**Kick-off: breakfast sandwich and hamburger maker**

Our kitchen range has nothing for people who want a hot egg sandwich before work and have one free hand and no pan. We want a mains-powered countertop maker that cooks the whole sandwich in one go. The egg must cook apart from the bread and filling, then end up between them without the cook lifting it.

**Volume and cost.** 100,000 a year. The aim is a factory cost of 11 US dollars, packed.

**Food.** Round bread 95 mm across. The bottom half with meat and cheese is up to 25 mm tall; the egg with the top half on it is up to 17 mm. The sandwich should be ready five minutes after preheating.

**Size and mass.** Closed, at most 160 mm high, 165 mm wide and 190 mm deep, without the cord. At most 1.1 kg without the cord.

**Supply.** 220 V, with a 10 A plug to NBR 14136. At most 700 W, as it will share an outlet with a kettle or toaster.

**Use**
- No hand movement takes more than 15 N.
- The handles can be held bare-handed throughout cooking.
- Once opened it stays open, and it does not tip over in any position in which it can be left.
- Everything round the food, apart from the heated surfaces, comes out for washing without tools.
- One sandwich a day for five years, with two openings each.

**Safety**
- IEC 60335-1 and its part for grills and toasters, as an earthed appliance.
- Egg that runs over must not reach the wiring.
- A temperature control that sticks must not lead to a fire.

Processes and suppliers are open. Please come back with a layout, the main sizes and a verdict on each target above.

The designer's answer:

**What the sandwich asks for**

The bread sets a bore just over 95 mm, and the food needs two chambers, 25 and 17 mm tall. I take a 96 mm bore and chambers of 28 and 19.5 mm.

A 200 g sandwich warmed by 65 K takes about 0.2 × 3.3 × 65 = 43 kJ. Over five minutes that is 143 W into the food. Two 300 W plates leave the rest for losses and recovery. They draw 600 / 220 = 2.7 A.

**Cooking the egg apart**

Two wells side by side would be at least 2 × 96 = 192 mm wide, over the 165 mm limit. So the egg goes above the filling, in an upper ring whose floor can move aside.

A sliding floor needs two guides beside the bore, where egg would collect. A floor that swings about one upright pivot needs only a short groove at its far edge, and the ring's wall wipes the egg off as the plate leaves. The pivot stands 58.1 mm from the centre. At 120° the centre of the 51.5 mm radius disc has moved 2 × 58.14 × sin 60° = 100.7 mm. Its edge is then 49.2 mm from the cooker's axis, clear of the 48 mm bore radius.

The egg plate is 2.5 mm thick and has no heater. A third heater would need a second moving mains lead, which the cost aim doesn't allow. The plate is warmed by contact, so it lags behind the heated plates. The ring rests directly on it, without a gasket.

**Light castings round the food**

The walls of the two rings and the egg plate come to about 68 cm³. In cast iron they would add about 0.3 kg and take the cooker to roughly 1.26 kg, over the limit. All three are aluminium A380 with a PTFE coat. The rings' walls are 3.5 mm at the parting line and thin with 1° of draft.

**One axis for everything that lifts**

Lid and rings turn about one line, 66.5 mm behind the centre and level with the egg plate. Raising any handle carries everything above it.

Two struts on the bottom plate hold M5 pivot screws, whose 3.9 mm plain tips enter upright slots in the lid's struts. The slots let the lid float about 0.5 mm either way, so it can lie flat on the stack. A latch and spring would add pieces and cost, so weight alone keeps the lid shut. The lid weighs about 0.3 kg, and the grip is about 146 mm from the hinge: 0.3 × 9.81 × 66.5 / 146 = 1.3 N to lift it.

The lid opens to 108°, where its struts meet shoulders on the bottom plate's struts and its own weight holds it.

**Keeping it on its feet**

With the whole stack raised, I estimate the centre of mass 65 mm behind the cooker's centre. Feet under the round shell can stand at most about 60 mm back, so it would fall over. Ballast giving a 37 mm margin on such feet would take the total to 0.96 × 65 / 23 = 2.7 kg.

Instead, an outrigger carries two toes with their pads 102 mm back. At 87 mm the margin would be only about 21 mm with the egg plate swung out, and a rearward push of about 1 N at the top would tip the cooker. The outrigger brings the depth to 187 mm.

**Rings that lift out, but only when meant to**

A loose hinge pin would get lost at the sink. Here the pin stays in the rings. It passes through four lugs, two per ring, and is pressed into the lower ring. Each end is a 4.1 mm fork astride a pivot tip, lying in a channel of the lid's strut. Forks and channels line up only with the lid open and the lower ring down; then the set lifts out. The pin's 8 mm head doesn't fit the 7.5 mm channel on the other side, so the set can't go back upside down.

**Heat, and what happens when a control sticks**

The plates carry different loads, so each has its own 180 °C thermostat, with the heaters in parallel. A 6.5 mm tubular heater is cast into the back of each plate. This gives close contact without clamps.

The thermostat sits 12 mm in front of the centre, inside the heater's closed bow. The 240 °C fuse sits 12 mm behind it, toward the cold ends, away from the hottest area. A steel shield stands 1 mm off each heater.

**Shells, handles and spills**

The shells' fixing posts run near the plates' temperature, too hot for cheap thermoplastics. Shells and handles are appliance-grade phenolic, good to 200 °C. The shells' walls are 3 mm.

The base's rim slopes outward, and a dam on it stands 1 mm into a groove in the bottom plate. Spills meet the slope and the dam before the wiring.

The hot tab in the egg handle ends 16 mm short of the tip, and the grip beyond it is hollow. The inner screw's head, flush beside the flange, would get hotter than the grip. So it sits 3.1 mm deep in a boss, under a 2.8 mm silicone plug. Both ring handles use the same two mouldings, which saves tools.

**How the pieces are made at 100,000 a year**

- Plates, rings and egg plate are die-cast, as the volume carries the dies. They need draft and even walls. The rings' hinge holes and slots and the lid's channels are machined.
- Shells and handle halves are injection-moulded. The base needs slides for its outrigger and lamp panel.
- Pin, pivot screws and egg pivot are cold-headed stainless steel 304.
- Shields, fuse clips and guard fork are stamped.
- The cord clamp is moulded in glass-filled nylon, the foot pads and the screw plug in silicone.

Heaters, thermostats, fuses, lamps, cord, wire guard, wave washer, lock nut, earth lugs, cable ties, toe pads and 23 screws are bought.

**Order of assembly**

1. Fit thermostat, fuse, earth lug, clip and shield to each plate.
2. Fit pads and lamps to the base, and clamp the cord.
3. Thread the wire guard and its cores between base and lid, and crimp the harness.
4. Screw each shell to its plate.
5. Fit the handles, press the plug over the egg handle's inner screw with a little silicone glue, pivot the egg plate under the upper ring and pin the rings together.
6. Join the struts with the pivot screws, open the lid and lower the ring set in.
7. Test earth, insulation and power.

**Check against the brief**

- Bread and food height: met; 96 mm bore, chambers of 28 and 19.5 mm.
- Closed size: met; 140.5 mm high, about 147 mm wide, 187 mm deep.
- Mass: met; 0.96 kg.
- Supply: met; 220 V, 600 W, 10 A plug to NBR 14136.
- Five minutes: to be tested.
- Hand force: to be tested. The whole stack's weight takes about 3 N to lift; the guard's stiffness comes on top, and so does a cooked egg that sticks when its plate is swung out.
- Bare-handed handles: missed, as the hot plate is within touch at the lower ring's handle. The egg grip should rise about 50 K; the plug over the screw beside its flange must be measured. The ring handles' four heads also sit over hot tabs and must be measured too.
- Stays open: missed, as a light knock may drop the raised lower ring.
- Doesn't tip: met by estimate, 37 mm inside the toe pads, or about 36 mm with the egg plate swung out. The margin is thin: with everything raised, a rearward push of 0.96 × 9.81 × 36 / 228 = 1.5 N at the top tips it. If the cooker still tips when the stack is thrown open, it needs ballast in front, within the 1.1 kg.
- Washing without tools: met.
- Five years: 365 × 5 × 2 = 3,650 openings, to be tested. The guard's cores have 0.1 mm strands; ordinary 0.2 mm strands bend at twice the strain and may fail sooner.
- Safety standard, spills and stuck control: to be tested. The heaters' end beads give 3 mm between terminal and sheath, with nothing to spare.
- Cost: not costed; pieces, assembly and packing must be priced against the 11 dollars before release. The weight-closed lid, unheated egg plate and shared ring handles serve it.

The model below still lacks the lower ring's detent and its higher handle, and can't be released without both.

Weak spots, the first two to be mended, the next two still open and the last to be measured:
- The raised lower ring stands only about 7° past its balance point and has no detent. It needs one that withstands a light knock, still lets the rings lift out and yields at about 3 N. With the front pads 37.5 mm ahead of the centre and the raised handle 228 mm up, a forward pull of 0.96 × 9.81 × (65 + 37.5) / 228 = 4.2 N tips the cooker.
- There is barely 11 mm of finger room between its handle and the base's rim. The hot plate is within touch there, so the handle must sit higher; how far has to be worked out, with the egg plate swinging out less than 8 mm above its root and the upper ring's handle only 17 mm above.
- The green lamp will light some minutes before the egg plate is hot. The preheating time must be measured at that plate and given in the instructions.
- The egg plate must come out of the die flat within 0.2 mm, or egg leaks under the ring. The first castings must be gauged, and a flattening step added after trimming if they miss it.
- The shells' posts may briefly pass 200 °C in the first heat-up, so plate, fuse and post temperatures need thermocouples on the first samples.

design.py (build123d, millimetres) builds the pieces and their assembly, and ends with product, the parts list, where each made piece names the folder of its shop programs. Its other words: bodies: what moves as one, the first standing still; joins: how the copies of a body hold; joints: a tree, each at 0 in the pose drawn; after: joints that move first; holds_by: the pair that keeps a setting, or hand, or load; flexible: thin and springy; stops: copies that meet at the end of a range; springs: their two ends; cables: drawn only; order: each copy with the way it comes from, and how far; show: about six seconds of the product at work; in_place: wound, tied or threaded where it sits; yearly: how many are made in a year; spec: the ratings, loads, sizes and flows of such a product. Part 1 of 2:

FILE: design.py
"""Breakfast sandwich and hamburger maker. The front is +y, the hinge runs along x at the rear."""

from functools import cache
from math import cos, radians, sin, tan

from build123d import *


# The stack, from the floor up
BASE_H, PLATE_T, LOWER_H, EGG_T, UPPER_H = 50, 2.5, 28, 2.5, 19.5
HINGE_Y = -66.5
HINGE_Z = BASE_H + PLATE_T + LOWER_H + EGG_T / 2
LID_Z = HINGE_Z + EGG_T / 2 + UPPER_H + PLATE_T
LID_OPEN, EGG_OPEN = 108, 120  # swung out, the egg plate clears the bore and its edge stays between the rings

# Both shells
WALL, RIM_R, RIM_H, SHELL_R, SHELL_DRAFT, BLEND_R = 3, 64.7, 4, 62.7, 4, 1.5
FIX_ANGLES = (90, 225, 315)  # screws between shell and plate
RIM_GAP = 0.3  # each shell bears on its three screw posts, and its rim stays off the hot plate
BOSS_D, PILOT_D, PILOT_DEPTH, CLEAR_D = 7, 2.5, 9.5, 3.4

# Lid shell, z from its rim
DOME_R, DOME_H, SHOULDER_R = 215, 32, 9.5
STEP_R, STEP_Z, STEP_H = 40, 25, 1.8
SPINE_R, SPINE_DOME_R, SPINE_H, GRIP_W, GRIP_Y = 18, 275, 35.2, 46, 80
CHEEK = ((66, 0), (73, 16.5), (75, 18.5), (GRIP_Y + 5, 20))  # underside of the grip: y, z
SCOOP_W, SCOOP_Y, SCOOP_H = 38, 65.2, 23  # finger room under the grip
LID_R, LID_DRAFT, LID_BOX_W, LID_BOX_Y, LID_FIX_R = 62.7, 5, 55, -75, 55

# Base shell, z from the floor
LEG_Z, BOWL_Z, BOWL_R, BOWL_ROUND = 4, 6, 55.5, 11
ARCH_Z, ARCH_ANGLE, ARCH_RUN, LEG_INNER_R = 19, 33, 32.5, 46
BASE_PART_Z, SHED_Z = 48, (49, 49.5)  # the rim's top falls outward, so that spills run off
DAM_R, DAM_W, DAM_Y, DAM_T, DAM_H, DAM_PLAY = 60.1, 42.6, -70.4, 1.4, 1, 0.5  # a dam on the rim stands in a groove of the plate
COLUMN_W, COLUMN_Y, BASE_BOX_Y, BASE_BOX_Z = 48, -60, -73.5, 31
TAIL_TOP = ((COLUMN_Y, 16.8), (-82, 12.3), (-104.5, 9.6))  # outrigger: y, z
TAIL_EDGE = 1.2
FLARE_Y, FLARE_W, TOE_Y, TOE_X, TOE, TOE_Z, TOE_EDGE = -81, 64, -97.5, 32.8, (11, 9), 0.8, 0.6
TOE_PAD_D, TOE_PAD_H = 6, 2
PANEL_W, PANEL_Y, PANEL_Z, PANEL_LEAN = 52, 75, 28.5, 6
LAMP_X, LAMP_Y, LAMP_Z, LAMP_D = 12, 72.5, 37, 8
POST_R, POST_D, WELL_D, POST_FLOOR = 48, 10.5, 6.5, 3
PAD_XY, PAD_D = 37.5, 6.5
STEM_D, STEM_H, BARB, BARB_H = 3, 8, 0.4, 2.5
VENT_W, VENT_L, VENT_PITCH, VENTS = 2, 24, 6, 7  # vents and drain in the floor
CORD_D, CORD_Z = 7, 13.5
CLAMP_X, CLAMP_Y, CLAMP_Z, CLAMP_T, CLAMP_SQUEEZE = 8, -35, 15, 3.5, 1

# Wire guard. Two wider turns at each end lie behind the shell's wall; a fork in the base and a cradle in the lid keep them there
GUARD_D, GUARD_BASE, GUARD_LID = 8, (0, 26.5), (17.5, 109.3)  # x, z where it enters
GUARD_WIRE, GUARD_PITCH, GUARD_Y, GUARD_BENDS = 0.8, 1.2, (-78, -81.5, -80.5), (10, 90, 8)
COLLAR_D, COLLAR_TURNS, GUARD_ENDS = (13, 10), 2, (-50.4, -65)  # in the base and in the lid
GUARD_HOLE_D, GUARD_HOLE_Z = COLLAR_D[1] + 0.5, 25.5  # the lid's end is threaded out through it
LINER_D, LINER_OUT, GUARD_BORE, CORE_D, LEAD_D = 6.4, 3, 5.6, 2.4, 1.6  # its insulating liner stands out by three turns; cores and lamp leads
FORK_T, FORK_R, FORK_W, FORK_FOOT, FORK_LEG, FORK_SLOT = 1.2, 1.2, 22, 11, 12, LINER_D + 0.8
FORK_X, FORK_Y, FORK_SCREW, FORK_RISE = -14, -52.7, (-9, 6.5), 7.5
CRADLE_W, CRADLE_Y, CRADLE_T = 12, -68.3, 2

# Heated plates, z from the back face into the shell
PLATE_R, TOP_TONGUE_W, BOTTOM_TONGUE_W = 63.5, 56, 50
HEATER_D, HEATER_R, HEATER_Z, HEATER_END, HEATER_BEND, COLD_END = 6.5, 31, 3.75, 230, 9, 2
RIDGE_W, WRAP = 11, 2  # the tube is cast in, to 2 above its middle; the die holds it by its crown
RIDGE_LIP, LIP_BEVEL = 0.6, 52  # the ridge's lips meet the tube square, with no feather edge
SHIELD_T, SHIELD_R, SHIELD_FIX_R, SHIELD_EAR = 0.4, (26, 42), 39.5, 10
STUD_D, STUD_H, TAP_DEPTH, EARTH_AT, SEAT_D, SEAT_H, SEAT_FLOOR = 6.5, 8, 5.8, (-4, -45), 8.2, 2.5, 0.2
STAT_BOSS_D, STAT_AT, STAT_STUD_L, STAT_TAP = 12, (0, 12, 7.5), 5, 6.1  # half-inch disc thermostat on an M4 x 5 stud, in the hot bow of the heater
EARTH_LUG_T, EARTH_LUG_L = 0.6, 11.5  # earth lugs
FUSE_D, FUSE_L, FUSE_Y, FUSE_Z = 5, 14, -12, 4.5  # toward the heater's cold ends, out of the thermostat's overshoot
CLIP_T, CLIP_W, CLIP_SPAN, CLIP_SPRING = 0.4, 8, 12, 0.5  # a leaf, sprung over the fuse, presses it into its saddle with 16 N
LIP_ANGLE, LIP_H = 27, 3

# Main hinge
OUTER_STRUT_X, OUTER_STRUT_R, OUTER_STRUT_FOOT = (14.8, 24), 5.6, (-73, -51.5)  # thick enough for a rolled thread and its run-out
INNER_STRUT_X, INNER_STRUT_R, INNER_STRUT_FRONT = (9.1, 15.2), 7, -58
SHOULDER_X, STRUT_DRAFT, STRUT_EDGE = 11, 1, 0.8
TIE_RIBS = ((26, -68), (39, -57.5))  # width, y
PIVOT_D, PIVOT_TIP_D, PIVOT_HEAD_D, PIVOT_SINK_D, PIVOT_L = 5, 3.9, 7.6, 8.8, 13.2
PIVOT_RELIEF, PIVOT_THREAD_L, RECESS_L, RECESS_W, RECESS_H, RECESS_CONE = 2.4, 7.8, 4.4, 1.1, 1.5, (1.6, 2.3)
SLOT_W, SLOT_FLOAT = 4, 1  # the lid floats on its pivots, so it lies flat on the rings

# The ring pin's forked ends lie in channels of the lid's struts and straddle the pivots' tips. Forks and channels line up only
# with the lid open and the lower ring down: then the rings lift out, and in any other position they are locked in
PIN_D, PIN_HEAD_D, PIN_HEAD_H, PIN_L, PIN_CHAMFER, KNURL_L = 6.9, 8, 4.2, 24.6, 0.5, 3.6
PIN_SLOT_W, PIN_SLOT_DEPTH = PIVOT_TIP_D + 0.2, 3.3
CHANNEL_W = (PIN_D + 0.6, PIN_HEAD_D + 0.6)  # the head doesn't enter the narrow one, so the rings can't go in upside down
CHANNEL_X, CHANNEL_R, CHANNEL_FILLET, CHANNEL_SLOPE = PIN_L / 2 + 0.5, 1.5, 1, LID_OPEN - 90

# Rings, z from the hinge axis
RING_R, BORE_R, RING_DRAFT = 51.5, 48, 1
LOWER_PART_Z, UPPER_PART_Z = -8.5, 3.5
LUG_R, LUG_PITCH, LUG_T, LUG_ROOT = 7.5, 4, 3.9, (3.2, 14)
LOWER_HOLE, UPPER_SLOT = 7, (7.8, PIN_D + 0.1)  # the lower ring grips the pin; the upper floats up and down on it, kept square by its slots' flanks
BLOCK_ANGLE, BLOCK_SPAN, BLOCK_R, BLOCK_Z, LEDGE_T = 209.5, 29, 56, (-6.5, 6), 3.5
LEDGE_Z = BLOCK_Z[0] - 0.3  # under the block, so that the upper ring rests on the egg plate
NOTCH_SPAN, GROOVE_W, GROOVE_R = 36, 3, RING_R + 0.1
TAB_W, TAB_Y, TAB_HOLES = 28, 65, ((-8, 59.5), (8, 59.5))
EGG_PIVOT, EAR_R, EAR_H, EAR_PAD_D, SHOULDER_D = (58, 4), 7, 8.5, 11.5, 5.9
EGG_HEAD_D, EGG_HEAD_H, EGG_PIVOT_L, RELIEF_D, RELIEF_H = 11, 2.6, 17.5, 4.5, 1.2
NOSE_ANGLE, NOSE_L, NOSE_W, STOP_D = 65, 11, 8, 6  # open stop
GATE_Y = RING_R - 0.5  # flat on the egg plate's edge, where its gate is trimmed
WASHER_GAP, WASHER_T, WASHER_SPRING = 0.6, 0.3, 0.2  # the wave washer is squeezed by 0.2 and presses with about 25 N

# Handles, z from their seam
HANDLE_H, SEAM, HANDLE_ROOT = 5, 0.3, 52.8
HANDLE_W, HANDLE_Y, LOWER_HANDLE_Z, UPPER_HANDLE_Z = 44, 80.5, -16, 11
EGG_HANDLE_ANGLE, EGG_HANDLE_W, FLANGE_T, FLANGE_H = 176, 18, 4.5, 9.5
EGG_TAB_W, EGG_TAB_Y, EGG_HOLES, EGG_HOLLOW_Y = 13, 64.5, ((0, 60), (0, 70)), 78  # the hot tab ends short of the hollow grip
RIB_PITCH, RIB_Y, SHORT_RIB_Y = 2.7, (61.5, 78), 73.5
PEG_D, PEG_HOLE, PEG_SHORT, HEAD_SEAT = 5, 5.2, 0.2, 3.1  # the pegs end short, so the screws clamp the tab
SCREW_BOSS, SCREW_PLUG_D, SCREW_PLUG_H = (8, 8), (4.72, 4.92), 2.8  # boss (width, top) and plug over the egg handle's inner screw, whose head gets hot

UP = (Align.CENTER, Align.CENTER, Align.MIN)
DOWN = (Align.CENTER, Align.CENTER, Align.MAX)


def polar(r, angle, about=(0, 0)):
    return about[0] + r * cos(radians(angle)), about[1] + r * sin(radians(angle))


def slope(angle):
    return tan(radians(angle))


def drafted(outline, z0, z1, draft):
    """An outline at z0, drawn to z1 and narrowing on the way."""
    with BuildPart() as p:
        extrude(Pos(0, 0, z0) * outline, abs(z1 - z0), dir=(0, 0, z1 - z0), taper=draft)
    return p.part


def peg(d, z0, z1, draft=1.5):
    """A round boss or core pin, d across at its free end z1."""
    root = d / 2 + abs(z1 - z0) * slope(draft)
    return Solid.make_cone(root, d / 2, abs(z1 - z0), Plane((0, 0, z0), z_dir=(0, 0, z1 - z0)))


def disc(r, at=(0, 0)):
    with BuildSketch() as s:
        with Locations(at):
            Circle(r)
    return s.sketch


def pad(width, y0, y1, r=0, x=0):
    with BuildSketch() as s:
        with Locations((x, (y0 + y1) / 2)):
            RectangleRounded(width, abs(y1 - y0), r) if r else Rectangle(width, abs(y1 - y0))
    return s.sketch


def keyhole(r, width, y, corner):
    """A disc with a tongue to the rear."""
    with BuildSketch() as s:
        Circle(r)
        add(pad(width, y, 0, corner))
        fillet(s.vertices().filter_by(lambda v: abs(Vector(v).length - r) < 0.01 and v.Y < -1), 2)
    return s.sketch


def sector(r0, r1, angle, span, corner=0):
    with BuildSketch() as s:
        Circle(r1)
        Circle(r0, mode=Mode.SUBTRACT)
        Polygon((0, 0), polar(2 * r1, angle - span / 2), polar(2 * r1, angle + span / 2), align=None, mode=Mode.INTERSECT)
        if corner:
            fillet(s.vertices().sort_by_distance((0, 0, 0))[2:], corner)
    return s.sketch


def across(points, width=200):
    """A side view (y, z), drawn along x."""
    with BuildPart() as p:
        with BuildSketch(Plane.YZ):
            Polygon(*points, align=None)
        extrude(amount=width / 2, both=True)
    return p.part


def wedge(x0, x1, z0, z1, draft):
    """A slab from x0 to x1 at z0 that thins toward z1."""
    lean = abs(z1 - z0) * slope(draft)
    with BuildPart() as p:
        with BuildSketch(Plane.XZ):
            Polygon((x0, z0), (x1, z0), (x1 - lean, z1), (x0 + lean, z1), align=None)
        extrude(amount=100, both=True)
    return p.part


def lobe(centre, r, rear, front):
    """Side view of a strut or lug: a round end on tangents from two root points."""
    with BuildSketch(Plane.YZ) as s:
        with BuildLine():
            eye = CenterArc(centre, r, 0, 360, mode=Mode.PRIVATE)
            turn = (Vector(rear) - Vector(centre)).cross(Vector(front) - Vector(centre)).Z > 0
            a = PointArcTangentLine(rear, eye, Side.LEFT if turn else Side.RIGHT)
            b = PointArcTangentLine(front, eye, Side.RIGHT if turn else Side.LEFT)
            TangentArc(a @ 1, b @ 1, tangent=a % 1)
            Line(rear, front)
        make_face()
    return s.sketch


def tapped(d, pitch, depth):
    """A blind tapped hole, down from the origin."""
    core, end = (d - pitch) / 2, depth + 1.5 * pitch
    with BuildPart() as p:
        with BuildSketch(Plane.XZ):
            Polygon((0, 0), (0, -end - 0.6 * core), (core, -end), (core, -depth), (d / 2, -depth), (d / 2, 0), align=None)
        revolve(axis=Axis.Z)
    return p.part


def crowned(outline, radius, height, edge, draft=2, z=0):
    """An outline drawn up to a spherical top with a rounded edge."""
    with BuildPart() as p:
        add(drafted(outline, z, 40, draft))
        with Locations((0, 0, height - radius)):
            Sphere(radius, rotation=(0, 90, 0), mode=Mode.INTERSECT)
        fillet(p.faces().filter_by(GeomType.SPHERE).edges(), edge)
    return p.part


# Shells
def under_grip():
    return across((*CHEEK, (CHEEK[-1][0], -1), (CHEEK[0][0] - 0.4, -1)))


def scoop():
    return drafted(pad(SCOOP_W, SCOOP_Y, GRIP_Y + 10, 3), 0, 30, 1.5) & across(((SCOOP_Y, 0), (SCOOP_Y, SCOOP_H), (CHEEK[2][0] + 2, CHEEK[2][1]), (CHEEK[2][0] + 2, 0)))


@cache
def lid_form(inset):
    """The lid's body, or the room that lies so far inside it."""
    front = SCOOP_Y - inset if inset else GRIP_Y + 1
    with BuildSketch() as spine:
        r, half = SPINE_R - inset, GRIP_W / 2 - inset
        Polygon((1 - r, -r), (r - 1, -r), (half, front), (-half, front), align=None)
        fillet(spine.vertices().group_by(Axis.Y)[0], r - 0.7)
        fillet(spine.vertices().group_by(Axis.Y)[-1], 4)
    with BuildPart() as p:
        add(crowned(disc(LID_R - inset), DOME_R - inset, DOME_H - inset, SHOULDER_R - inset, LID_DRAFT))
        add(crowned(pad(LID_BOX_W - 2 * inset, LID_BOX_Y + inset + 0.2, -30, 4), DOME_R - inset, DOME_H - inset - 0.1, 2.2))
        if not inset:
            fillet(p.edges().filter_by(GeomType.HYPERBOLA).filter_by(lambda e: e.center().Y < -50), BLEND_R)
        add(crowned(disc(STEP_R + 1.5 - inset), DOME_R + STEP_H - inset, DOME_H + STEP_H - inset, 2, 25, STEP_Z - inset))
        if not inset:
            fillet(p.edges(Select.NEW), BLEND_R)
        add(crowned(spine.sketch, SPINE_DOME_R - inset, SPINE_H - inset, 1.5))
    return p.part


def guard_notch():
    x, z, r = GUARD_LID[0], GUARD_LID[1] - LID_Z - RIM_GAP, GUARD_D / 2 + 0.2
    with BuildPart() as p:
        with Locations(Location((x, LID_BOX_Y + 2, 0), (0, 0, 90))):
            add(extrude(lobe((0, z), r, (-r - 0.3, -1), (r + 0.3, -1)), 4, both=True, mode=Mode.PRIVATE))
    return p.part


@cache
def make_lid_shell():
    with BuildPart() as p:
        add(drafted(keyhole(RIM_R, LID_BOX_W + 4, LID_BOX_Y, 3), 0, RIM_H, 2))
        fillet(p.edges().group_by(Axis.Z)[-1], 1.6)
        add(lid_form(0))
        add(under_grip(), mode=Mode.SUBTRACT)
        add(scoop(), mode=Mode.SUBTRACT)
        add(lid_form(WALL), mode=Mode.SUBTRACT)
        add(guard_notch(), mode=Mode.SUBTRACT)
        for angle in FIX_ANGLES:  # screw bosses, tied to the wall
            boss = Rot(0, 0, angle - 90) * drafted(pad(BOSS_D, LID_FIX_R - BOSS_D / 2, SHELL_R + 5, 3), SEAT_H, DOME_H, -1)
            add(boss & lid_form(WALL / 2))
            with Locations(polar(LID_FIX_R, angle)):
                add(peg(PILOT_D - 0.1, SEAT_H, SEAT_H + PILOT_DEPTH, 0.6), mode=Mode.SUBTRACT)
    return p.part


@cache
def base_form(inset):
    """The base's body, or the room that lies so far inside it."""
    floor = BOWL_Z + inset if inset else LEG_Z
    top_r = SHELL_R + RIM_H * slope(SHELL_DRAFT) - inset
    with BuildPart() as arch:
        with BuildSketch(Plane.XY.offset(LEG_Z - 3)):
            with Locations((-ARCH_RUN / 5 - 2.5 * inset, 0)):
                Polygon((0, 0), polar(110, -ARCH_ANGLE), polar(110, ARCH_ANGLE), align=None)
        way = Vector(ARCH_RUN, 0, ARCH_Z - LEG_Z)
        extrude(amount=way.length * (ARCH_Z - LEG_Z + 3 + inset) / way.Z, dir=way)
        fillet(arch.edges().group_by(Axis.Z)[-1].sort_by(Axis.X)[:2], 5)
    with BuildPart() as bowl:
        add(drafted(disc(BOWL_R + 0.3 - inset), ARCH_Z + 5, BOWL_Z + inset, 3))
        fillet(bowl.edges().sort_by(Axis.Z)[0], BOWL_ROUND - inset)
    with BuildPart() as box:
        add(drafted(pad(COLUMN_W + 0.2 - 2 * inset, BASE_BOX_Y + inset + 0.2, -40, 3.5), BASE_H, BASE_BOX_Z - 5, 1.5))
        split(bisect_by=Plane((0, COLUMN_Y, BASE_BOX_Z + inset), z_dir=(0, slope(10), 1)))
        if not inset:
            fillet(box.faces().sort_by(Axis.Z)[0].edges(), BLEND_R)
    with BuildPart() as p:
        add(peg(2 * (top_r - (BASE_H - floor) * slope(SHELL_DRAFT)), BASE_H, floor, SHELL_DRAFT))
        with PolarLocations(0, 4):
            add(arch.part, mode=Mode.SUBTRACT)
        if not inset:
            fillet(p.edges().filter_by(GeomType.LINE).filter_by_position(Axis.Z, 0, LEG_Z + 0.01), 5)
            add(peg(2 * LEG_INNER_R - 4, LEG_Z, BOWL_Z + 1, 30), mode=Mode.SUBTRACT)
        add(bowl.part)
        add(drafted(pad(COLUMN_W - 2 * inset, COLUMN_Y + inset, -40, 2), BASE_H, floor, 1) if inset else outrigger())
        add(box.part)
        if not inset:
            fillet(p.edges().filter_by(lambda e: e.center().Y < -50 and abs(e.center().Z - 30) < 4 and e.bounding_box().size.Z > 30), BLEND_R)
    return p.part


def tail_side(drop=0):
    """Side view of the rear column and the outrigger that runs out from its foot."""
    top = [(y, z - drop) for y, z in TAIL_TOP]
    with BuildPart() as p:
        with BuildSketch(Plane.YZ) as s:
            with BuildLine():
                ThreePointArc(*top)
                Polyline(top[-1], (top[-1][0] - 1, -1), (-35, -1), (-35, BASE_H), (COLUMN_Y, BASE_H), top[0])
            make_face()
            fillet(s.vertices().sort_by_distance(top[0])[0], 4)
            fillet(s.vertices().sort_by_distance(top[-1])[0], 4.5)
        extrude(amount=50, both=True)
    return p.part


TOES = [(side * TOE_X, TOE_Y - TOE[1] / 2) for side in (-1, 1)]


def toe():
    outline = pad(TOE[0], -TOE[1] / 2, TOE[1] / 2, 2)
    with BuildPart() as p:
        add([drafted(outline, LEG_Z, z, 3) for z in (TOE_Z, LEG_Z + TOE_EDGE)])
        for end in (0, -1):
            fillet(p.faces().sort_by(Axis.Z)[end].edges(), TOE_EDGE)
        add(peg(TOE_PAD_D + 0.3, TOE_Z, TOE_PAD_H, 3), mode=Mode.SUBTRACT)  # seat for its pad
    return p.part


def outrigger():
    half, rear, widest = COLUMN_W / 2 - 0.4, TAIL_TOP[-1][0] - 3, (FLARE_W / 2, TOE_Y + 2)
    with BuildSketch() as plan:
        with BuildLine():
            Polyline((0, -35), (half, -35), (half, FLARE_Y))
            TangentArc((half, FLARE_Y), widest, tangent=(0, -1))
            Polyline(widest, (FLARE_W / 2 - 0.5, rear), (0, rear))
            mirror(about=Plane.YZ)
        make_face()
        fillet(plan.vertices().filter_by_position(Axis.Y, TOE_Y, TOE_Y + 3), 3.5)
    with BuildPart() as p:
        add(drafted(plan.sketch, LEG_Z, BASE_H, -1))
        add(tail_side(), mode=Mode.INTERSECT)
        fillet(p.edges().filter_by(lambda e: abs(e.center().X) > half - 1 and e.center().Y < COLUMN_Y + 0.1 and e.center().Z > LEG_Z + 0.1 and abs(e.center().Z - LEG_Z - e.length / 2) > 0.01), TAIL_EDGE)
        for side in (-1, 1):
            add(drafted(pad(13, COLUMN_Y - 3, TOE_Y - 2, 2, side * 14), LEG_Z, ARCH_Z, 2) & tail_side(WALL), mode=Mode.SUBTRACT)
        with Locations(*TOES):
            add(toe())
    return p.part


def panel_pocket():
    return drafted(pad(PANEL_W - 8, 50, LAMP_Y - WALL + 0.3, 2), PANEL_Z - 1, BASE_H - RIM_H - 1.5, 1.5)


def lamp_panel():
    with BuildPart() as p:
        extrude(Plane.XZ.offset(-50) * pad(PANEL_W + 1, PANEL_Z - 0.5, BASE_PART_Z - 0.5, 4.5), 30, dir=(0, 1, 0), taper=1)
        split(bisect_by=Plane((0, PANEL_Y, PANEL_Z), z_dir=(0, -1, -slope(PANEL_LEAN))))
        fillet(p.faces().sort_by(Axis.Y)[-1].edges(), 2.5)
        with BuildSketch(Plane.XZ.offset(-LAMP_Y)):
            with Locations((0, LAMP_Z)):
                SlotCenterToCenter(2 * LAMP_X, LAMP_D + 3)
        extrude(amount=-4, taper=-3, mode=Mode.SUBTRACT)
        add(panel_pocket(), mode=Mode.SUBTRACT)
    return p.part

def side_holes():
    """Core pins for the guard and the cord at the rear, and for the lamps in front."""
    rear = [Location((x, 0, z), (90, 0, 0)) * peg(d, 110, 52, 0.6) for d, x, z in ((GUARD_HOLE_D, GUARD_BASE[0], GUARD_HOLE_Z), (CORD_D + 0.6, 0, CORD_Z))]
    front = [Location((x, 0, LAMP_Z), (-90, 0, 0)) * peg(LAMP_D, 80, 54, 0.02) for x in (-LAMP_X, LAMP_X)]
    return rear, front


def dam_line(out):
    """The outline that lies so far outside the dam's inner face."""
    return keyhole(DAM_R + out, DAM_W + 2 * out, DAM_Y - out, 3.7 + out)


def dam(z0, z1, play=0):
    """The dam, or with play its groove"""
    return drafted(dam_line(DAM_T + play), z0, z1, 3) - drafted(dam_line(-play), z0, z1, -3)


BASE_FORK = (GUARD_BASE[0], FORK_Y, GUARD_BASE[1] + FORK_RISE)
BASE_SCREWS = [(-CLAMP_X, CLAMP_Y, CLAMP_Z), (CLAMP_X, CLAMP_Y, CLAMP_Z), tuple(Vector(BASE_FORK) + FORK_SCREW)]
POST_Z = BASE_H - STUD_H

@cache
def make_base_shell():
    rim = keyhole(RIM_R, COLUMN_W + 6, BASE_BOX_Y, 3)
    with BuildPart() as p:
        add([drafted(rim, BASE_PART_Z, z, 2) for z in (SHED_Z[0], BASE_H - RIM_H)])
        fillet(p.edges().group_by(Axis.Z)[0], 1.6)
        fillet(p.edges().group_by(Axis.Z)[-1], 0.8)
        ledge = p.faces().sort_by(Axis.Z)[-1]
        add([base_form(0), lamp_panel()])
        split(bisect_by=Plane.XY.offset(SHED_Z[0]), keep=Keep.BOTTOM)
        loft([ledge, Pos(0, 0, SHED_Z[1]) * dam_line(DAM_T + 0.2)], ruled=True)
        add(base_form(WALL), mode=Mode.SUBTRACT)
        add(dam(SHED_Z[1], BASE_H + DAM_H))
        with GridLocations(VENT_PITCH, 0, VENTS, 1):
            add(drafted(pad(VENT_W, -VENT_L / 2, VENT_L / 2, 0.8), BOWL_Z + WALL, BOWL_Z, 2), mode=Mode.SUBTRACT)
        for angle in FIX_ANGLES:  # screw posts
            add(Pos(polar(POST_R, angle)) * peg(POST_D, BOWL_Z, POST_Z, 1) & base_form(WALL / 2))
        with Locations(*[polar(POST_R, a) for a in FIX_ANGLES]):
            add([peg(WELL_D, 0, POST_Z - POST_FLOOR, 1), peg(CLEAR_D, 0, POST_Z, 0.01)], mode=Mode.SUBTRACT)
        with Locations((-PAD_XY, PAD_XY), (PAD_XY, PAD_XY)):  # sockets for the pads
            add(peg(BOSS_D, BOWL_Z + 1, LEG_Z + STEM_H))
            add(peg(STEM_D, LEG_Z, LEG_Z + STEM_H, 0.01), mode=Mode.SUBTRACT)
        add(drafted(pad(2 * CLAMP_X, CLAMP_Y - 2, CLAMP_Y + 2), BOWL_Z + 1, CORD_Z - CORD_D / 2 + 0.3, 2))  # cord saddle
        for x, y, z in BASE_SCREWS:
            with Locations((x, y)):
                add(peg(BOSS_D, BOWL_Z + 1, z, 1))
                add(peg(PILOT_D - 0.1, z, max(z - PILOT_DEPTH, BOWL_Z + 2), 0.6), mode=Mode.SUBTRACT)
        add(sum(side_holes(), []), mode=Mode.SUBTRACT)
    return p.part


# Heated plates
SHIELD_STUDS = [(side * SHIELD_FIX_R, 0, STUD_H) for side in (-1, 1)]
EARTH_STUD = (*EARTH_AT, STUD_H)
CLIP_STUD = (0, FUSE_Y - CLIP_SPAN, FUSE_Z + FUSE_D / 2 - CLIP_SPRING)
POST_STUDS = [(*polar(POST_R, a), STUD_H) for a in FIX_ANGLES]
TOP_STUDS = [*SHIELD_STUDS, EARTH_STUD, CLIP_STUD]
BOTTOM_STUDS = [*TOP_STUDS, *POST_STUDS]
HEATER_TIP = polar(HEATER_BEND, HEATER_END + 90, polar(HEATER_R, HEATER_END))
HEATER_TOP = HEATER_Z + HEATER_BEND
TOP_AXIS, BOTTOM_AXIS = (HINGE_Y, HINGE_Z - LID_Z), (HINGE_Y, BASE_H - HINGE_Z)
SINK_X = OUTER_STRUT_X[1] + BOTTOM_AXIS[1] * slope(STRUT_DRAFT)


def elbow():
    """The casting climbs the outside of the tube's bend, so that the die draws off it"""
    with BuildPart() as p:
        with BuildSketch(mode=Mode.PRIVATE) as s:
            add([pad(RIDGE_W + 0.6, 0, HEATER_BEND), disc(RIDGE_W / 2 + 0.3, (0, HEATER_BEND))])
        add(drafted(s.sketch, 0, HEATER_TOP, 4))
        with Locations((0, 0, HEATER_TOP)):
            Cylinder(HEATER_BEND - WRAP - 0.4, 2 * RIDGE_W, rotation=(0, 90, 0), mode=Mode.SUBTRACT)
    return Location(polar(HEATER_R, HEATER_END), HEATER_END) * p.part


def heated_plate(tongue_w, tongue_y, studs):
    """The disc, and on its back the heater's ridge, the studs, the thermostat's boss and the fuse's saddle"""
    with BuildPart() as p:
        add(drafted(keyhole(PLATE_R, tongue_w, tongue_y, 1.5), 0, -PLATE_T, 2))
        bow = Edge.make_circle(HEATER_R, start_angle=180 - HEATER_END, end_angle=HEATER_END)
        with BuildSketch():
            SlotArc(bow, RIDGE_W)
        extrude(amount=HEATER_Z + WRAP + RIDGE_LIP, taper=5)
        fillet(p.faces().filter_by_position(Axis.Z, -0.01, 0.01)[0].inner_wires()[0].edges(), 0.8)
        with BuildSketch(Plane.XY.offset(HEATER_Z + WRAP + RIDGE_LIP)):
            SlotArc(bow, 2 * (WRAP + RIDGE_LIP) * slope(LIP_BEVEL))
        extrude(amount=-2 * RIDGE_LIP, taper=LIP_BEVEL, mode=Mode.SUBTRACT)
        add([elbow(), elbow().mirror(Plane.YZ)])
        add([Pos(x, y) * peg(STUD_D, 0, z, 2) for x, y, z in studs])
        with Locations(STAT_AT[:2]):
            add(peg(STAT_BOSS_D, 0, STAT_AT[2], 3))
            add(peg(2.6, STAT_AT[2], 0.5, 2), mode=Mode.SUBTRACT)
        add(drafted(pad(FUSE_L + 5, FUSE_Y - 4.5, FUSE_Y + 4.5, 1), 0, FUSE_Z - 0.6, 5))
        with Locations((0, FUSE_Y, FUSE_Z + 0.05)):
            Cylinder(FUSE_D / 2 + 0.05, FUSE_L + 0.4, rotation=(0, 90, 0), mode=Mode.SUBTRACT)
            Cylinder(1.3, FUSE_L + 6, rotation=(0, 90, 0), mode=Mode.SUBTRACT)
        with Locations(*[(side * (CLIP_W / 2 + 1.8), FUSE_Y - 5) for side in (-1, 1)]):  # pips that keep the clip from turning
            add(peg(3, 0, STUD_H, 3))
    return p.part


def tapped_holes(studs):
    return [Pos(STAT_AT) * tapped(4, 0.7, STAT_TAP), *[Pos(at) * tapped(3, 0.5, TAP_DEPTH) for at in studs]]


def eased(strut):
    """Rounds the edges of a strut's outer face."""
    return strut.fillet(STRUT_EDGE, strut.faces().sort_by(Axis.X)[-1].edges().sort_by(Axis.Z)[:-1])


def pivot_slots():
    """The two side cores that form the slots in the top plate's struts"""
    with BuildPart() as p:
        with BuildSketch(Plane.YZ.offset(INNER_STRUT_X[0] - 1)):
            with Locations(TOP_AXIS):
                SlotCenterToCenter(SLOT_FLOAT, SLOT_W, rotation=90)
        extrude(amount=PLATE_R + 20, taper=-1)
    return [p.part.mirror(Plane.YZ), p.part]


@cache
def cast_top_plate():
    root = -PLATE_T
    with BuildPart() as p:
        add(heated_plate(TOP_TONGUE_W, LID_BOX_Y + 0.5, TOP_STUDS))
        side = lobe(TOP_AXIS, INNER_STRUT_R, (HINGE_Y - INNER_STRUT_R - 0.4, root), (INNER_STRUT_FRONT, root))
        strut = eased(extrude(side, 30, dir=(1, 0, 0), mode=Mode.PRIVATE) & wedge(*INNER_STRUT_X, root, -40, STRUT_DRAFT))
        add([strut, strut.mirror(Plane.YZ)])
        add(pivot_slots(), mode=Mode.SUBTRACT)
        with Locations(*[polar(LID_FIX_R, a) for a in FIX_ANGLES]):  # sunk seats for the lid's screws
            add(peg(SEAT_D, 0, SEAT_H + RIM_GAP, 3))
            add([peg(6, root, SEAT_FLOOR, 3), peg(CLEAR_D, SEAT_H + RIM_GAP, 0, 3)], mode=Mode.SUBTRACT)
        x, z = GUARD_LID[0], GUARD_LID[1] - LID_Z  # cradle and bed for the guard's end
        add(drafted(pad(CRADLE_W, CRADLE_Y, CRADLE_Y + CRADLE_T, 0.6, x), 0, z - 0.5, 3))
        with Locations(Location((x, CRADLE_Y - 0.1, z), (90, 0, 0))):
            Cylinder(COLLAR_D[1] / 2 + 0.3, COLLAR_TURNS * GUARD_PITCH + 0.6, align=UP, mode=Mode.SUBTRACT)
            Cylinder(LINER_D / 2 + 0.2, CRADLE_T + 1, align=DOWN, mode=Mode.SUBTRACT)
    return p.part


@cache
def make_top_plate():
    with BuildPart() as p:
        add(cast_top_plate())
        add([make_heater(), *tapped_holes(TOP_STUDS)], mode=Mode.SUBTRACT)
        for side, w in zip((-1, 1), CHANNEL_W):  # the ring pin's two channels; the wider takes its head
            with BuildPart(mode=Mode.PRIVATE) as channel:
                with BuildSketch(Plane.XY.offset(-w / 2)):
                    add(pad(CHANNEL_X, -w / 2, w / 2, CHANNEL_R, side * CHANNEL_X / 2))
                extrude(amount=17)
                fillet(channel.edges().group_by(Axis.Z)[0], CHANNEL_FILLET)
            add(Location((0, *TOP_AXIS), (-LID_OPEN, 0, 0)) * channel.part, mode=Mode.SUBTRACT)
    return p.part


@cache
def cast_bottom_plate():
    root, (rear, front) = -PLATE_T, OUTER_STRUT_FOOT
    # The shoulder's top lies along the inner strut's rear face when the lid is open.
    touch = polar(INNER_STRUT_R, 179 - LID_OPEN, BOTTOM_AXIS)
    heel, toe = polar(10, 269 - LID_OPEN, touch), polar(4.5, 269 - LID_OPEN, touch)
    with BuildPart() as p:
        add(heated_plate(BOTTOM_TONGUE_W, BASE_BOX_Y, BOTTOM_STUDS))
        add(drafted(sector(PLATE_R - 2.7, PLATE_R - 0.2, 90, 2 * LIP_ANGLE), root, root - LIP_H, 4))
        side = extrude(lobe(BOTTOM_AXIS, OUTER_STRUT_R, (rear, root), (front, root)), 30, dir=(1, 0, 0), mode=Mode.PRIVATE)
        shoulder = across(((heel[0], root), heel, toe, (HINGE_Y + 3.5, toe[1]), (HINGE_Y + 8.5, root))) & wedge(SHOULDER_X, OUTER_STRUT_X[0] + 2, root, -40, STRUT_DRAFT)
        strut = eased(side & (wedge(*OUTER_STRUT_X, root, -40, STRUT_DRAFT) + shoulder))
        hollow = across(((rear + 2.6, 1), (HINGE_Y - 2.7, -19), (HINGE_Y + 1.5, -19), (HINGE_Y + 6.5, 1))) & wedge(SHOULDER_X + 2.6, OUTER_STRUT_X[1] - 2.4, 1, -20, 3)
        hollow = hollow.fillet(0.8, hollow.edges().filter_by_position(Axis.Z, -20, 0))
        add([strut, strut.mirror(Plane.YZ)])
        add([hollow, hollow.mirror(Plane.YZ)], mode=Mode.SUBTRACT)
        for width, y in TIE_RIBS:  # ribs that tie the struts together
            add(drafted(pad(width, y - 1.5, y + 1.5, 1.2), 0, 6, 3))
        add(dam(0, -DAM_H - RIM_GAP, DAM_PLAY), mode=Mode.SUBTRACT)
    return p.part


@cache
def make_bottom_plate():
    with BuildPart() as p:
        add(cast_bottom_plate())
        add([make_heater(), *tapped_holes(BOTTOM_STUDS)], mode=Mode.SUBTRACT)
        with Locations(*[Location((side * SINK_X, *BOTTOM_AXIS), (0, side * 90, 0)) for side in (-1, 1)]):
            CounterSinkHole(PIVOT_D / 2, PIVOT_SINK_D / 2, 12, 90)
            Hole(PIVOT_D / 2 + 0.1, PIVOT_RELIEF + 0.3)  # relief for the thread's run-out
    return p.part


@cache
def make_heat_shield():
    with BuildPart() as p:
        with BuildSketch() as s:
            Circle(SHIELD_R[1])
            SlotCenterToCenter(2 * SHIELD_FIX_R, SHIELD_EAR)
            Circle(SHIELD_R[0], mode=Mode.SUBTRACT)
            add(sector(20, 60, 270, 2 * (270 - HEATER_END) + 10), mode=Mode.SUBTRACT)  # heater ends and earth stud
            fillet(s.vertices().filter_by(lambda v: abs(v.Y) > 1), 2)
            with Locations(*[stud[:2] for stud in SHIELD_STUDS]):
                Circle(CLEAR_D / 2, mode=Mode.SUBTRACT)
        extrude(amount=SHIELD_T)
    return p.part


def make_fuse_clip():
    with BuildPart() as p:
        with BuildSketch():
            add(pad(CLIP_W, -CLIP_W / 2, CLIP_SPAN + CLIP_W / 2, 2))
            Circle(CLEAR_D / 2, mode=Mode.SUBTRACT)
        extrude(amount=CLIP_T)
    return p.part


@cache
def make_guard_fork():
    with BuildPart() as p:
        with BuildSketch(Plane.YZ.offset(FORK_X)) as s:
            Polygon((0, 0), (0, -FORK_LEG), (-FORK_T, -FORK_LEG), (-FORK_T, FORK_T), (FORK_FOOT, FORK_T), (FORK_FOOT, 0), align=None)
            fillet(s.vertices().sort_by_distance((0, 0))[0], FORK_R)
            fillet(s.vertices().sort_by_distance((-FORK_T, FORK_T))[0], FORK_R + FORK_T)
        extrude(amount=FORK_W, dir=(1, 0, 0))
        with BuildSketch(Plane.XZ):
            with Locations((0, -FORK_RISE - 5)):
                SlotCenterToCenter(10, FORK_SLOT, rotation=90)
        extrude(amount=2, both=True, mode=Mode.SUBTRACT)
        with Locations((*FORK_SCREW, FORK_T)):
            Hole(CLEAR_D / 2)
    return p.part


@cache
def make_cord_clamp():
    with BuildPart() as p:
        with BuildSketch():
            SlotCenterToCenter(2 * CLAMP_X, BOSS_D + 0.5)
        extrude(amount=CLAMP_T, taper=2)
        with Locations((0, 0, CORD_Z - CLAMP_Z - CLAMP_SQUEEZE)):
            Cylinder(CORD_D / 2, 10, rotation=(90, 0, 0), mode=Mode.SUBTRACT)
        with GridLocations(2 * CLAMP_X, 0, 2, 1):
            Hole(CLEAR_D / 2)
    return p.part


@cache
def make_foot_pad():
    with BuildPart() as p:
        Cylinder(PAD_D / 2, LEG_Z, align=UP)
        fillet(p.edges().sort_by(Axis.Z)[0], 0.6)
        Cylinder(STEM_D / 2 - 0.05, LEG_Z + STEM_H + 0.1, align=UP)  # stem and barb
        with Locations((0, 0, LEG_Z + STEM_H + 0.1)):
            Cone(STEM_D / 2 + BARB, STEM_D / 2 - BARB, BARB_H, align=UP)
    return p.part


# Rings and egg plate
NOSE_END = NOSE_ANGLE - EGG_OPEN
STOP_AT = polar((NOSE_W + STOP_D) / 2 + 0.1, NOSE_END - 90, polar(NOSE_L - 1, NOSE_END, EGG_PIVOT))


def lug_prism(side):
    with BuildPart() as p:
        extrude(lobe((HINGE_Y, 0), LUG_R, *[(-BORE_R - 0.8, side * z) for z in LUG_ROOT]), 2.5 * LUG_PITCH, both=True)
    return p.part


def ring(side, height, parting, handle_z):
    """The wall with its two lugs and its handle tab; side is 1 above the egg plate and -1 below."""
    rim = side * EGG_T / 2
    levels = (rim, parting, rim + side * height)
    lean = [abs(z - parting) * slope(RING_DRAFT) for z in levels]
    with BuildPart() as p:
        with BuildSketch(Plane.XZ):
            Polygon(*[(RING_R - d, z) for d, z in zip(lean, levels)], *[(BORE_R + d, z) for d, z in zip(lean, levels)][::-1], align=None)
        revolve(axis=Axis.Z)
        for x in (-1.5 * side * LUG_PITCH, 0.5 * side * LUG_PITCH):
            slab = wedge(x - LUG_T / 2, x + LUG_T / 2, side * LUG_ROOT[1], -side * (LUG_R + 1), RING_DRAFT)
            add(lug_prism(side) & slab)
        # The roots of lugs and tab run on to the parting line
        add(lug_prism(side) & peg(2 * RING_R + 0.2, side * LUG_ROOT[1], parting, 3))
        face = handle_z + rim
        tab = drafted(pad(TAB_W, 40, TAB_Y, 3), face, parting, 2)
        root = peg(2 * RING_R + 0.4, face, parting, 3) + Pos(0, 0, handle_z) * Box(50, 150, EGG_T, mode=Mode.PRIVATE)
        add((tab & root) - Cylinder(BORE_R + 1.5, 80, mode=Mode.PRIVATE))
        with Locations(*TAB_HOLES):
            add(peg(PEG_HOLE, handle_z - rim, face, 3), mode=Mode.SUBTRACT)
    return p.part


def arc_pad(r, span, z0, parting, z1, edges):
    """A curved pad on a ring's wall, drafted both ways from the parting line."""
    outline = sector(BORE_R + 1, r, BLOCK_ANGLE, span, 2.5)
    with BuildPart() as p:
        add([drafted(outline, parting, z, 1.5) for z in (z0, z1)])
        for end, edge in zip((0, -1), edges):
            fillet(p.faces().sort_by(Axis.Z)[end].edges().sort_by(lambda e: Vector(e.center().X, e.center().Y).length)[1:], edge)
    return p.part


@cache
def cast_lower_ring():
    with BuildPart() as p:
        add(ring(-1, LOWER_H, LOWER_PART_Z, LOWER_HANDLE_Z))
        add(arc_pad(BLOCK_R - 0.3, BLOCK_SPAN - 1.5, BLOCK_Z[0] - LEDGE_T, LOWER_PART_Z, LEDGE_Z, (1.4, 0.6)))
        add(drafted(sector(BORE_R - 2, RING_R + 2, BLOCK_ANGLE, NOTCH_SPAN), LEDGE_Z, 0, -5), mode=Mode.SUBTRACT)
    return p.part


@cache
def make_lower_ring():
    with BuildPart() as p:
        add(cast_lower_ring())
        with Locations((0, HINGE_Y)):
            Cylinder(LOWER_HOLE / 2, 30, rotation=(0, 90, 0), mode=Mode.SUBTRACT)
    return p.part


@cache
def cast_upper_ring():
    rim, (x, y) = EGG_T / 2, EGG_PIVOT
    ear = pad(30, STOP_AT[1] - 4.5, y + EAR_R + 1, 4, x + EAR_R - 14)
    with BuildPart() as p:
        add([drafted(ear, UPPER_PART_Z, z, 2) for z in (rim + 0.5, BLOCK_Z[1])])  # the egg plate's ear
        Cylinder(BORE_R + 1.5, 80, mode=Mode.SUBTRACT)
        add([Pos(x, y) * peg(9, UPPER_PART_Z, EAR_H, 2), Pos(x, y) * peg(EAR_PAD_D, UPPER_PART_Z, rim, 2)])
        add(Pos(STOP_AT) * peg(STOP_D, UPPER_PART_Z, -rim - 1, 1.5))
        add(ring(1, UPPER_H, UPPER_PART_Z, UPPER_HANDLE_Z))
        add(arc_pad(BLOCK_R, BLOCK_SPAN, BLOCK_Z[0], UPPER_PART_Z, BLOCK_Z[1], (1, 2)))
        add(drafted(sector(BORE_R + 0.3, RING_R - 0.2, BLOCK_ANGLE, NOTCH_SPAN - 1), rim, BLOCK_Z[0], 1.5))  # the jaw under the egg plate's edge
    return p.part


@cache
def make_upper_ring():
    with BuildPart() as p:
        add(cast_upper_ring())
        with Locations((0, 0, EGG_T / 2)):
            Cylinder(GROOVE_R, GROOVE_W, align=DOWN, mode=Mode.SUBTRACT)
        with Locations(Pos(*EGG_PIVOT, EGG_T / 2) * Rot(180, 0, 0)):
            CounterBoreHole(2, RELIEF_D / 2, RELIEF_H, EAR_H)  # M4
        with BuildSketch(Plane.YZ):
            with Locations((HINGE_Y, 0)):
                SlotOverall(*UPPER_SLOT, rotation=90)
        extrude(amount=15, both=True, mode=Mode.SUBTRACT)
    return p.part

@cache
def make_egg_plate():
    turn = Rot(0, 0, EGG_HANDLE_ANGLE - 90)
    with BuildPart() as p:
        with BuildSketch(mode=Mode.PRIVATE) as s:
            Circle(RING_R)
            with Locations(turn):
                add(pad(EGG_TAB_W, BORE_R - 5, EGG_TAB_Y, 2))
            with Locations(EGG_PIVOT):  # ear and stop nose
                SlotCenterPoint((-10, 0), (0, 0), 2 * EAR_R)
                SlotCenterPoint(polar(NOSE_L / 2, NOSE_ANGLE), polar(NOSE_L, NOSE_ANGLE), NOSE_W)
            fillet(s.vertices().filter_by(lambda v: abs(Vector(v).length - RING_R) < 0.01 and abs(v.Y) > 0.1), 1.25)
            add(pad(30, GATE_Y, RING_R + 1), mode=Mode.SUBTRACT)
        add(drafted(s.sketch, EGG_T / 2, -EGG_T / 2, 3))
        with Locations(EGG_PIVOT):
            add(peg(SHOULDER_D + 0.2, -EGG_T / 2, EGG_T / 2), mode=Mode.SUBTRACT)
        with Locations(turn * Pos(EGG_HOLES[0])):
            add(peg(PEG_HOLE, -EGG_T / 2, EGG_T / 2), mode=Mode.SUBTRACT)
    return p.part

# Handles: a cap with two pegs through the tab, and an underside through which the screws go
def ring_pocket():
    return drafted(pad(TAB_W + 0.6, 45, TAB_Y + 0.3, 3), 0, EGG_T / 2, 3)


def egg_pocket():
    return drafted(pad(EGG_TAB_W + 0.4, 40, EGG_HOLLOW_Y, EGG_TAB_W / 2), 0, EGG_T / 2, 3)


@cache
def ring_handle():
    outline = pad(HANDLE_W, 30, HANDLE_Y, 7)
    with BuildPart() as p:
        add(drafted(outline, SEAM / 2, HANDLE_H, 2))
        chamfer(p.edges().group_by(Axis.Z)[-1], 2)
        add(drafted(outline, SEAM / 2, HANDLE_H + 3, 2) & peg(2 * HANDLE_ROOT + 5, 1, HANDLE_H + 2, 20))
        add(peg(2 * HANDLE_ROOT, HANDLE_H + 3, 0, 1.5), mode=Mode.SUBTRACT)
        add(drafted(pad(TAB_W - 2, TAB_Y + 3, TAB_Y + 7, 1.9), HANDLE_H, 0, 3), mode=Mode.SUBTRACT)  # heat break
        add(drafted(pad(TAB_W, TAB_Y + 10, TAB_Y + 12, 0.9), HANDLE_H - 0.2, HANDLE_H + 0.6, 15))  # grip rib
        add(ring_pocket(), mode=Mode.SUBTRACT)
    return p.part


@cache
def egg_handle():
    with BuildPart() as p:
        with BuildSketch(mode=Mode.PRIVATE) as s:
            add(pad(EGG_HANDLE_W, HANDLE_ROOT, HANDLE_Y))
            fillet(s.vertices().group_by(Axis.Y)[-1], EGG_HANDLE_W / 2 - 0.5)
        add(drafted(s.sketch, SEAM / 2, FLANGE_H + 1, 2))
        neck = HANDLE_ROOT + FLANGE_T
        with BuildSketch(Plane.YZ) as side:
            Polygon((50, 0), (90, 0), (90, HANDLE_H), (neck, HANDLE_H), (neck - 0.2, FLANGE_H), (50, FLANGE_H), align=None)
            fillet(side.vertices().sort_by_distance((neck, HANDLE_H))[0], 2.4)
            fillet(side.vertices().sort_by_distance((neck, FLANGE_H))[0], 2)
        extrude(amount=EGG_HANDLE_W, both=True, mode=Mode.INTERSECT)
        fillet(p.edges().filter_by(lambda e: e.center().Z > HANDLE_H - 0.1 and (abs(e.center().X) > 1 or e.center().Y > HANDLE_Y - 1)), 1.6)
        add(egg_pocket(), mode=Mode.SUBTRACT)
    return p.part


def rib(x, y0, y1):
    return drafted(pad(1.6, y0, y1, 0.7, x), HANDLE_H - 0.2, HANDLE_H + 0.5, 15)


def cap(half, holes, ribs=(), shorts=(PEG_SHORT, PEG_SHORT)):
    with BuildPart() as p:
        add([half, *ribs])
        for hole, short in zip(holes, shorts):
            with Locations(hole):
                add(peg(PEG_D - 0.1, EGG_T / 2, short - EGG_T / 2, 1))
                add(peg(1.85, -EGG_T / 2, HANDLE_H - 1.05, 0.6), mode=Mode.SUBTRACT)
    return p.part


def underside(half, holes, ribs=()):
    with BuildPart() as p:
        add([half, *ribs])
        with Locations(*holes):
            add([peg(4.5, HANDLE_H + 4, HEAD_SEAT, 2), peg(2.4, HEAD_SEAT, 0, 1)], mode=Mode.SUBTRACT)
    return p.part


def make_ring_handle_cap():
    return cap(ring_handle(), TAB_HOLES)


def make_ring_handle_underside():
    return underside(ring_handle(), TAB_HOLES)


def make_egg_handle_cap():
    """Its outer peg stands beyond the tab and bears on the underside."""
    return cap(egg_handle(), EGG_HOLES, [rib(k * RIB_PITCH, RIB_Y[0], RIB_Y[1] - abs(k)) for k in range(-2, 3)], (PEG_SHORT, 0))


def make_egg_handle_underside():
    boss = Pos(EGG_HOLES[0]) * peg(SCREW_BOSS[0], HANDLE_H - 0.2, SCREW_BOSS[1])
    return underside(egg_handle(), EGG_HOLES, [boss, *[rib(k * RIB_PITCH, RIB_Y[0] if abs(k) == 2 else SHORT_RIB_Y, RIB_Y[1] - abs(k)) for k in range(-2, 3)]])


def make_screw_plug():
    """It is pressed into the tapered well over the screw's head."""
    inner, outer = SCREW_PLUG_D
    return turned([(0, 0), (inner / 2, 0), (outer / 2, SCREW_PLUG_H), (0, SCREW_PLUG_H)])


# Pins and pivots, z from the head's outer face
def turned(profile):
    with BuildPart() as p:
        with BuildSketch(Plane.XZ):
            Polygon(*profile, align=None)
        revolve(axis=Axis.Z)
    return p.part


def cross_recess():
    """The wings of the recess. Round its tapered middle they are flat-bottomed"""
    with BuildSketch() as s:
        Rectangle(RECESS_L, RECESS_W)
        Rectangle(RECESS_W, RECESS_L)
    return s.sketch


RECESS_MIDDLE = [(0, -RECESS_CONE[1]), (RECESS_CONE[0], 0)]


def pivot_profile(thread_d=PIVOT_D):
    head, tip, cone = PIVOT_HEAD_D / 2, PIVOT_TIP_D / 2, (PIVOT_HEAD_D - thread_d) / 2
    return [*RECESS_MIDDLE, (head, 0), (head, -0.3), (thread_d / 2, -0.3 - cone), (thread_d / 2, -PIVOT_THREAD_L), (tip, -PIVOT_THREAD_L - 0.3),
            (tip, 0.3 - PIVOT_L), (tip - 0.3, -PIVOT_L), (0, -PIVOT_L)]


EGG_SEAT = -EGG_HEAD_H - WASHER_GAP - EGG_T


def egg_pivot_profile(thread_d=4):
    head, neck, seat, end = EGG_HEAD_D / 2, SHOULDER_D / 2, EGG_SEAT, -EGG_PIVOT_L
    return [*RECESS_MIDDLE, (head - 0.6, 0), (head, -0.6), (head, -EGG_HEAD_H), (neck, -EGG_HEAD_H), (neck, seat), (thread_d / 2, seat),
            (thread_d / 2, end + 0.4), (thread_d / 2 - 0.4, end), (0, end)]


def ring_pin_profile():
    head, knurl, shank, c = PIN_HEAD_D / 2, LOWER_HOLE / 2 + 0.045, PIN_D / 2, PIN_CHAMFER
    return [(0, 0), (head - c, 0), (head, -c), (head, -PIN_HEAD_H), (knurl, -PIN_HEAD_H), (knurl, -PIN_HEAD_H - KNURL_L),
            (shank, -PIN_HEAD_H - KNURL_L - 0.3), (shank, c - PIN_L), (shank - c, -PIN_L), (0, -PIN_L)]


def make_pivot_screw():
    with BuildPart() as p:
        add(turned(pivot_profile()))
        extrude(cross_recess(), -RECESS_H, mode=Mode.SUBTRACT)
    return p.part


def make_egg_pivot():
    with BuildPart() as p:
        add(turned(egg_pivot_profile()))
        extrude(cross_recess(), -RECESS_H, mode=Mode.SUBTRACT)
    return p.part


def make_ring_pin():
    """It is pressed into the lower ring with its forks upright."""
    with BuildPart() as p:
        add(turned(ring_pin_profile()))
        with Locations((0, 0, 0), (0, 0, -PIN_L)):
            Box(2 * PIN_HEAD_D, PIN_SLOT_W, 2 * PIN_SLOT_DEPTH, mode=Mode.SUBTRACT)
    return p.part


# Bought parts
def pan_screw(d, length, head_d, head_h, point):
    tip = 0.8 * d if point else 0.35
    with BuildPart() as p:
        add(turned([(0, head_h), (0.3 * head_d, head_h), (head_d / 2, 0.45 * head_h), (head_d / 2, 0), (d / 2, 0), (d / 2, tip - length), (0.1 * d if point else d / 2 - tip, -length), (0, -length)]))
        extrude(Pos(0, 0, head_h) * cross_recess().scale(d / 4.5), -head_h / 2, mode=Mode.SUBTRACT)
    return p.part


def washer(bore, outside, t):
    return turned([(bore / 2, 0), (outside / 2, 0), (outside / 2, t), (bore / 2, t)])


def make_wave_washer():
    """A light preload washer, no wider than the pivot's head. Its two waves are drawn as one bow"""
    r = EGG_HEAD_D / 2 + 0.01
    with BuildPart() as p:
        with BuildSketch(Plane.XZ):
            with BuildLine():
                bows = [ThreePointArc((-r, z), (0, z + WASHER_GAP + WASHER_SPRING - WASHER_T), (r, z)) for z in (0, WASHER_T)]
                for end in (0, 1):
                    Line(bows[0] @ end, bows[1] @ end)
            make_face()
        extrude(amount=7, both=True)
        add(washer(6.4, EGG_HEAD_D, 2), mode=Mode.INTERSECT)
    return p.part


def make_lock_nut():
    """ISO 4032 M4; it locks the egg pivot in the ring's ear."""
    with BuildPart() as p:
        with BuildSketch():
            RegularPolygon(3.5, 6, major_radius=False)
            Circle(2, mode=Mode.SUBTRACT)
        extrude(amount=3.2)
    return p.part


@cache
def make_heater():
    end, way = (*polar(HEATER_R, HEATER_END), HEATER_Z), (*polar(1, HEATER_END + 90), 0)
    with BuildPart() as p:
        with BuildLine():
            TangentArc(end, (*HEATER_TIP, HEATER_TOP), tangent=way)
            mirror(about=Plane.YZ)
            ThreePointArc(end, (0, HEATER_R, HEATER_Z), (-end[0], *end[1:]))
        with BuildSketch(Plane.XY.offset(HEATER_TOP)):
            with Locations(HEATER_TIP):
                Circle(HEATER_D / 2)
        sweep()
        with Locations(*[(side * HEATER_TIP[0], HEATER_TIP[1], HEATER_TOP) for side in (-1, 1)]):
            Cylinder(HEATER_D / 2, COLD_END, align=UP)
            Cylinder(2.6, COLD_END + 3, align=UP)
            Box(4.8, 0.8, COLD_END + 10, align=UP)  # 4.8 x 0.8 tabs, 7 long, for flag receptacles
    return p.part


def make_thermostat():
    with BuildPart() as p:
        with BuildSketch():
            RegularPolygon(8.5, 6, major_radius=False)  # 17 across flats
        extrude(amount=4)
        Cylinder(8, 12, align=UP)
        Cylinder(2, STAT_STUD_L, align=DOWN)
        with GridLocations(0, 10, 1, 2):
            Box(4.8, 0.8, 19, align=UP)  # 4.8 x 0.8 tabs
    return p.part


def make_thermal_fuse():
    with BuildPart() as p:
        Cylinder(FUSE_D / 2, FUSE_L, rotation=(0, 90, 0))
        Cylinder(1, FUSE_L + 12, rotation=(0, 90, 0))
    return p.part


def make_lamp():
    with BuildPart() as p:
        Cylinder(LAMP_D / 2 + 0.8, 2.5, align=UP)
        fillet(p.edges().sort_by(Axis.Z)[-1], 1.8)
        Cylinder(LAMP_D / 2 - 0.1, 20, align=DOWN)
        with Locations((0, 0, -WALL - 0.1)):  # snap-in barb
            Cone(LAMP_D / 2 - 0.1, LAMP_D / 2 + 0.35, 2.5, align=DOWN)
        with Locations((0, 0, -10)):
            Cylinder(LAMP_D / 2 - 0.9, 17, mode=Mode.SUBTRACT)
        with Locations((-2, 0, -20), (2, 0, -20)):
            Box(0.5, 2.8, 6, align=DOWN)  # 2.8 x 0.5 tabs
    return p.part
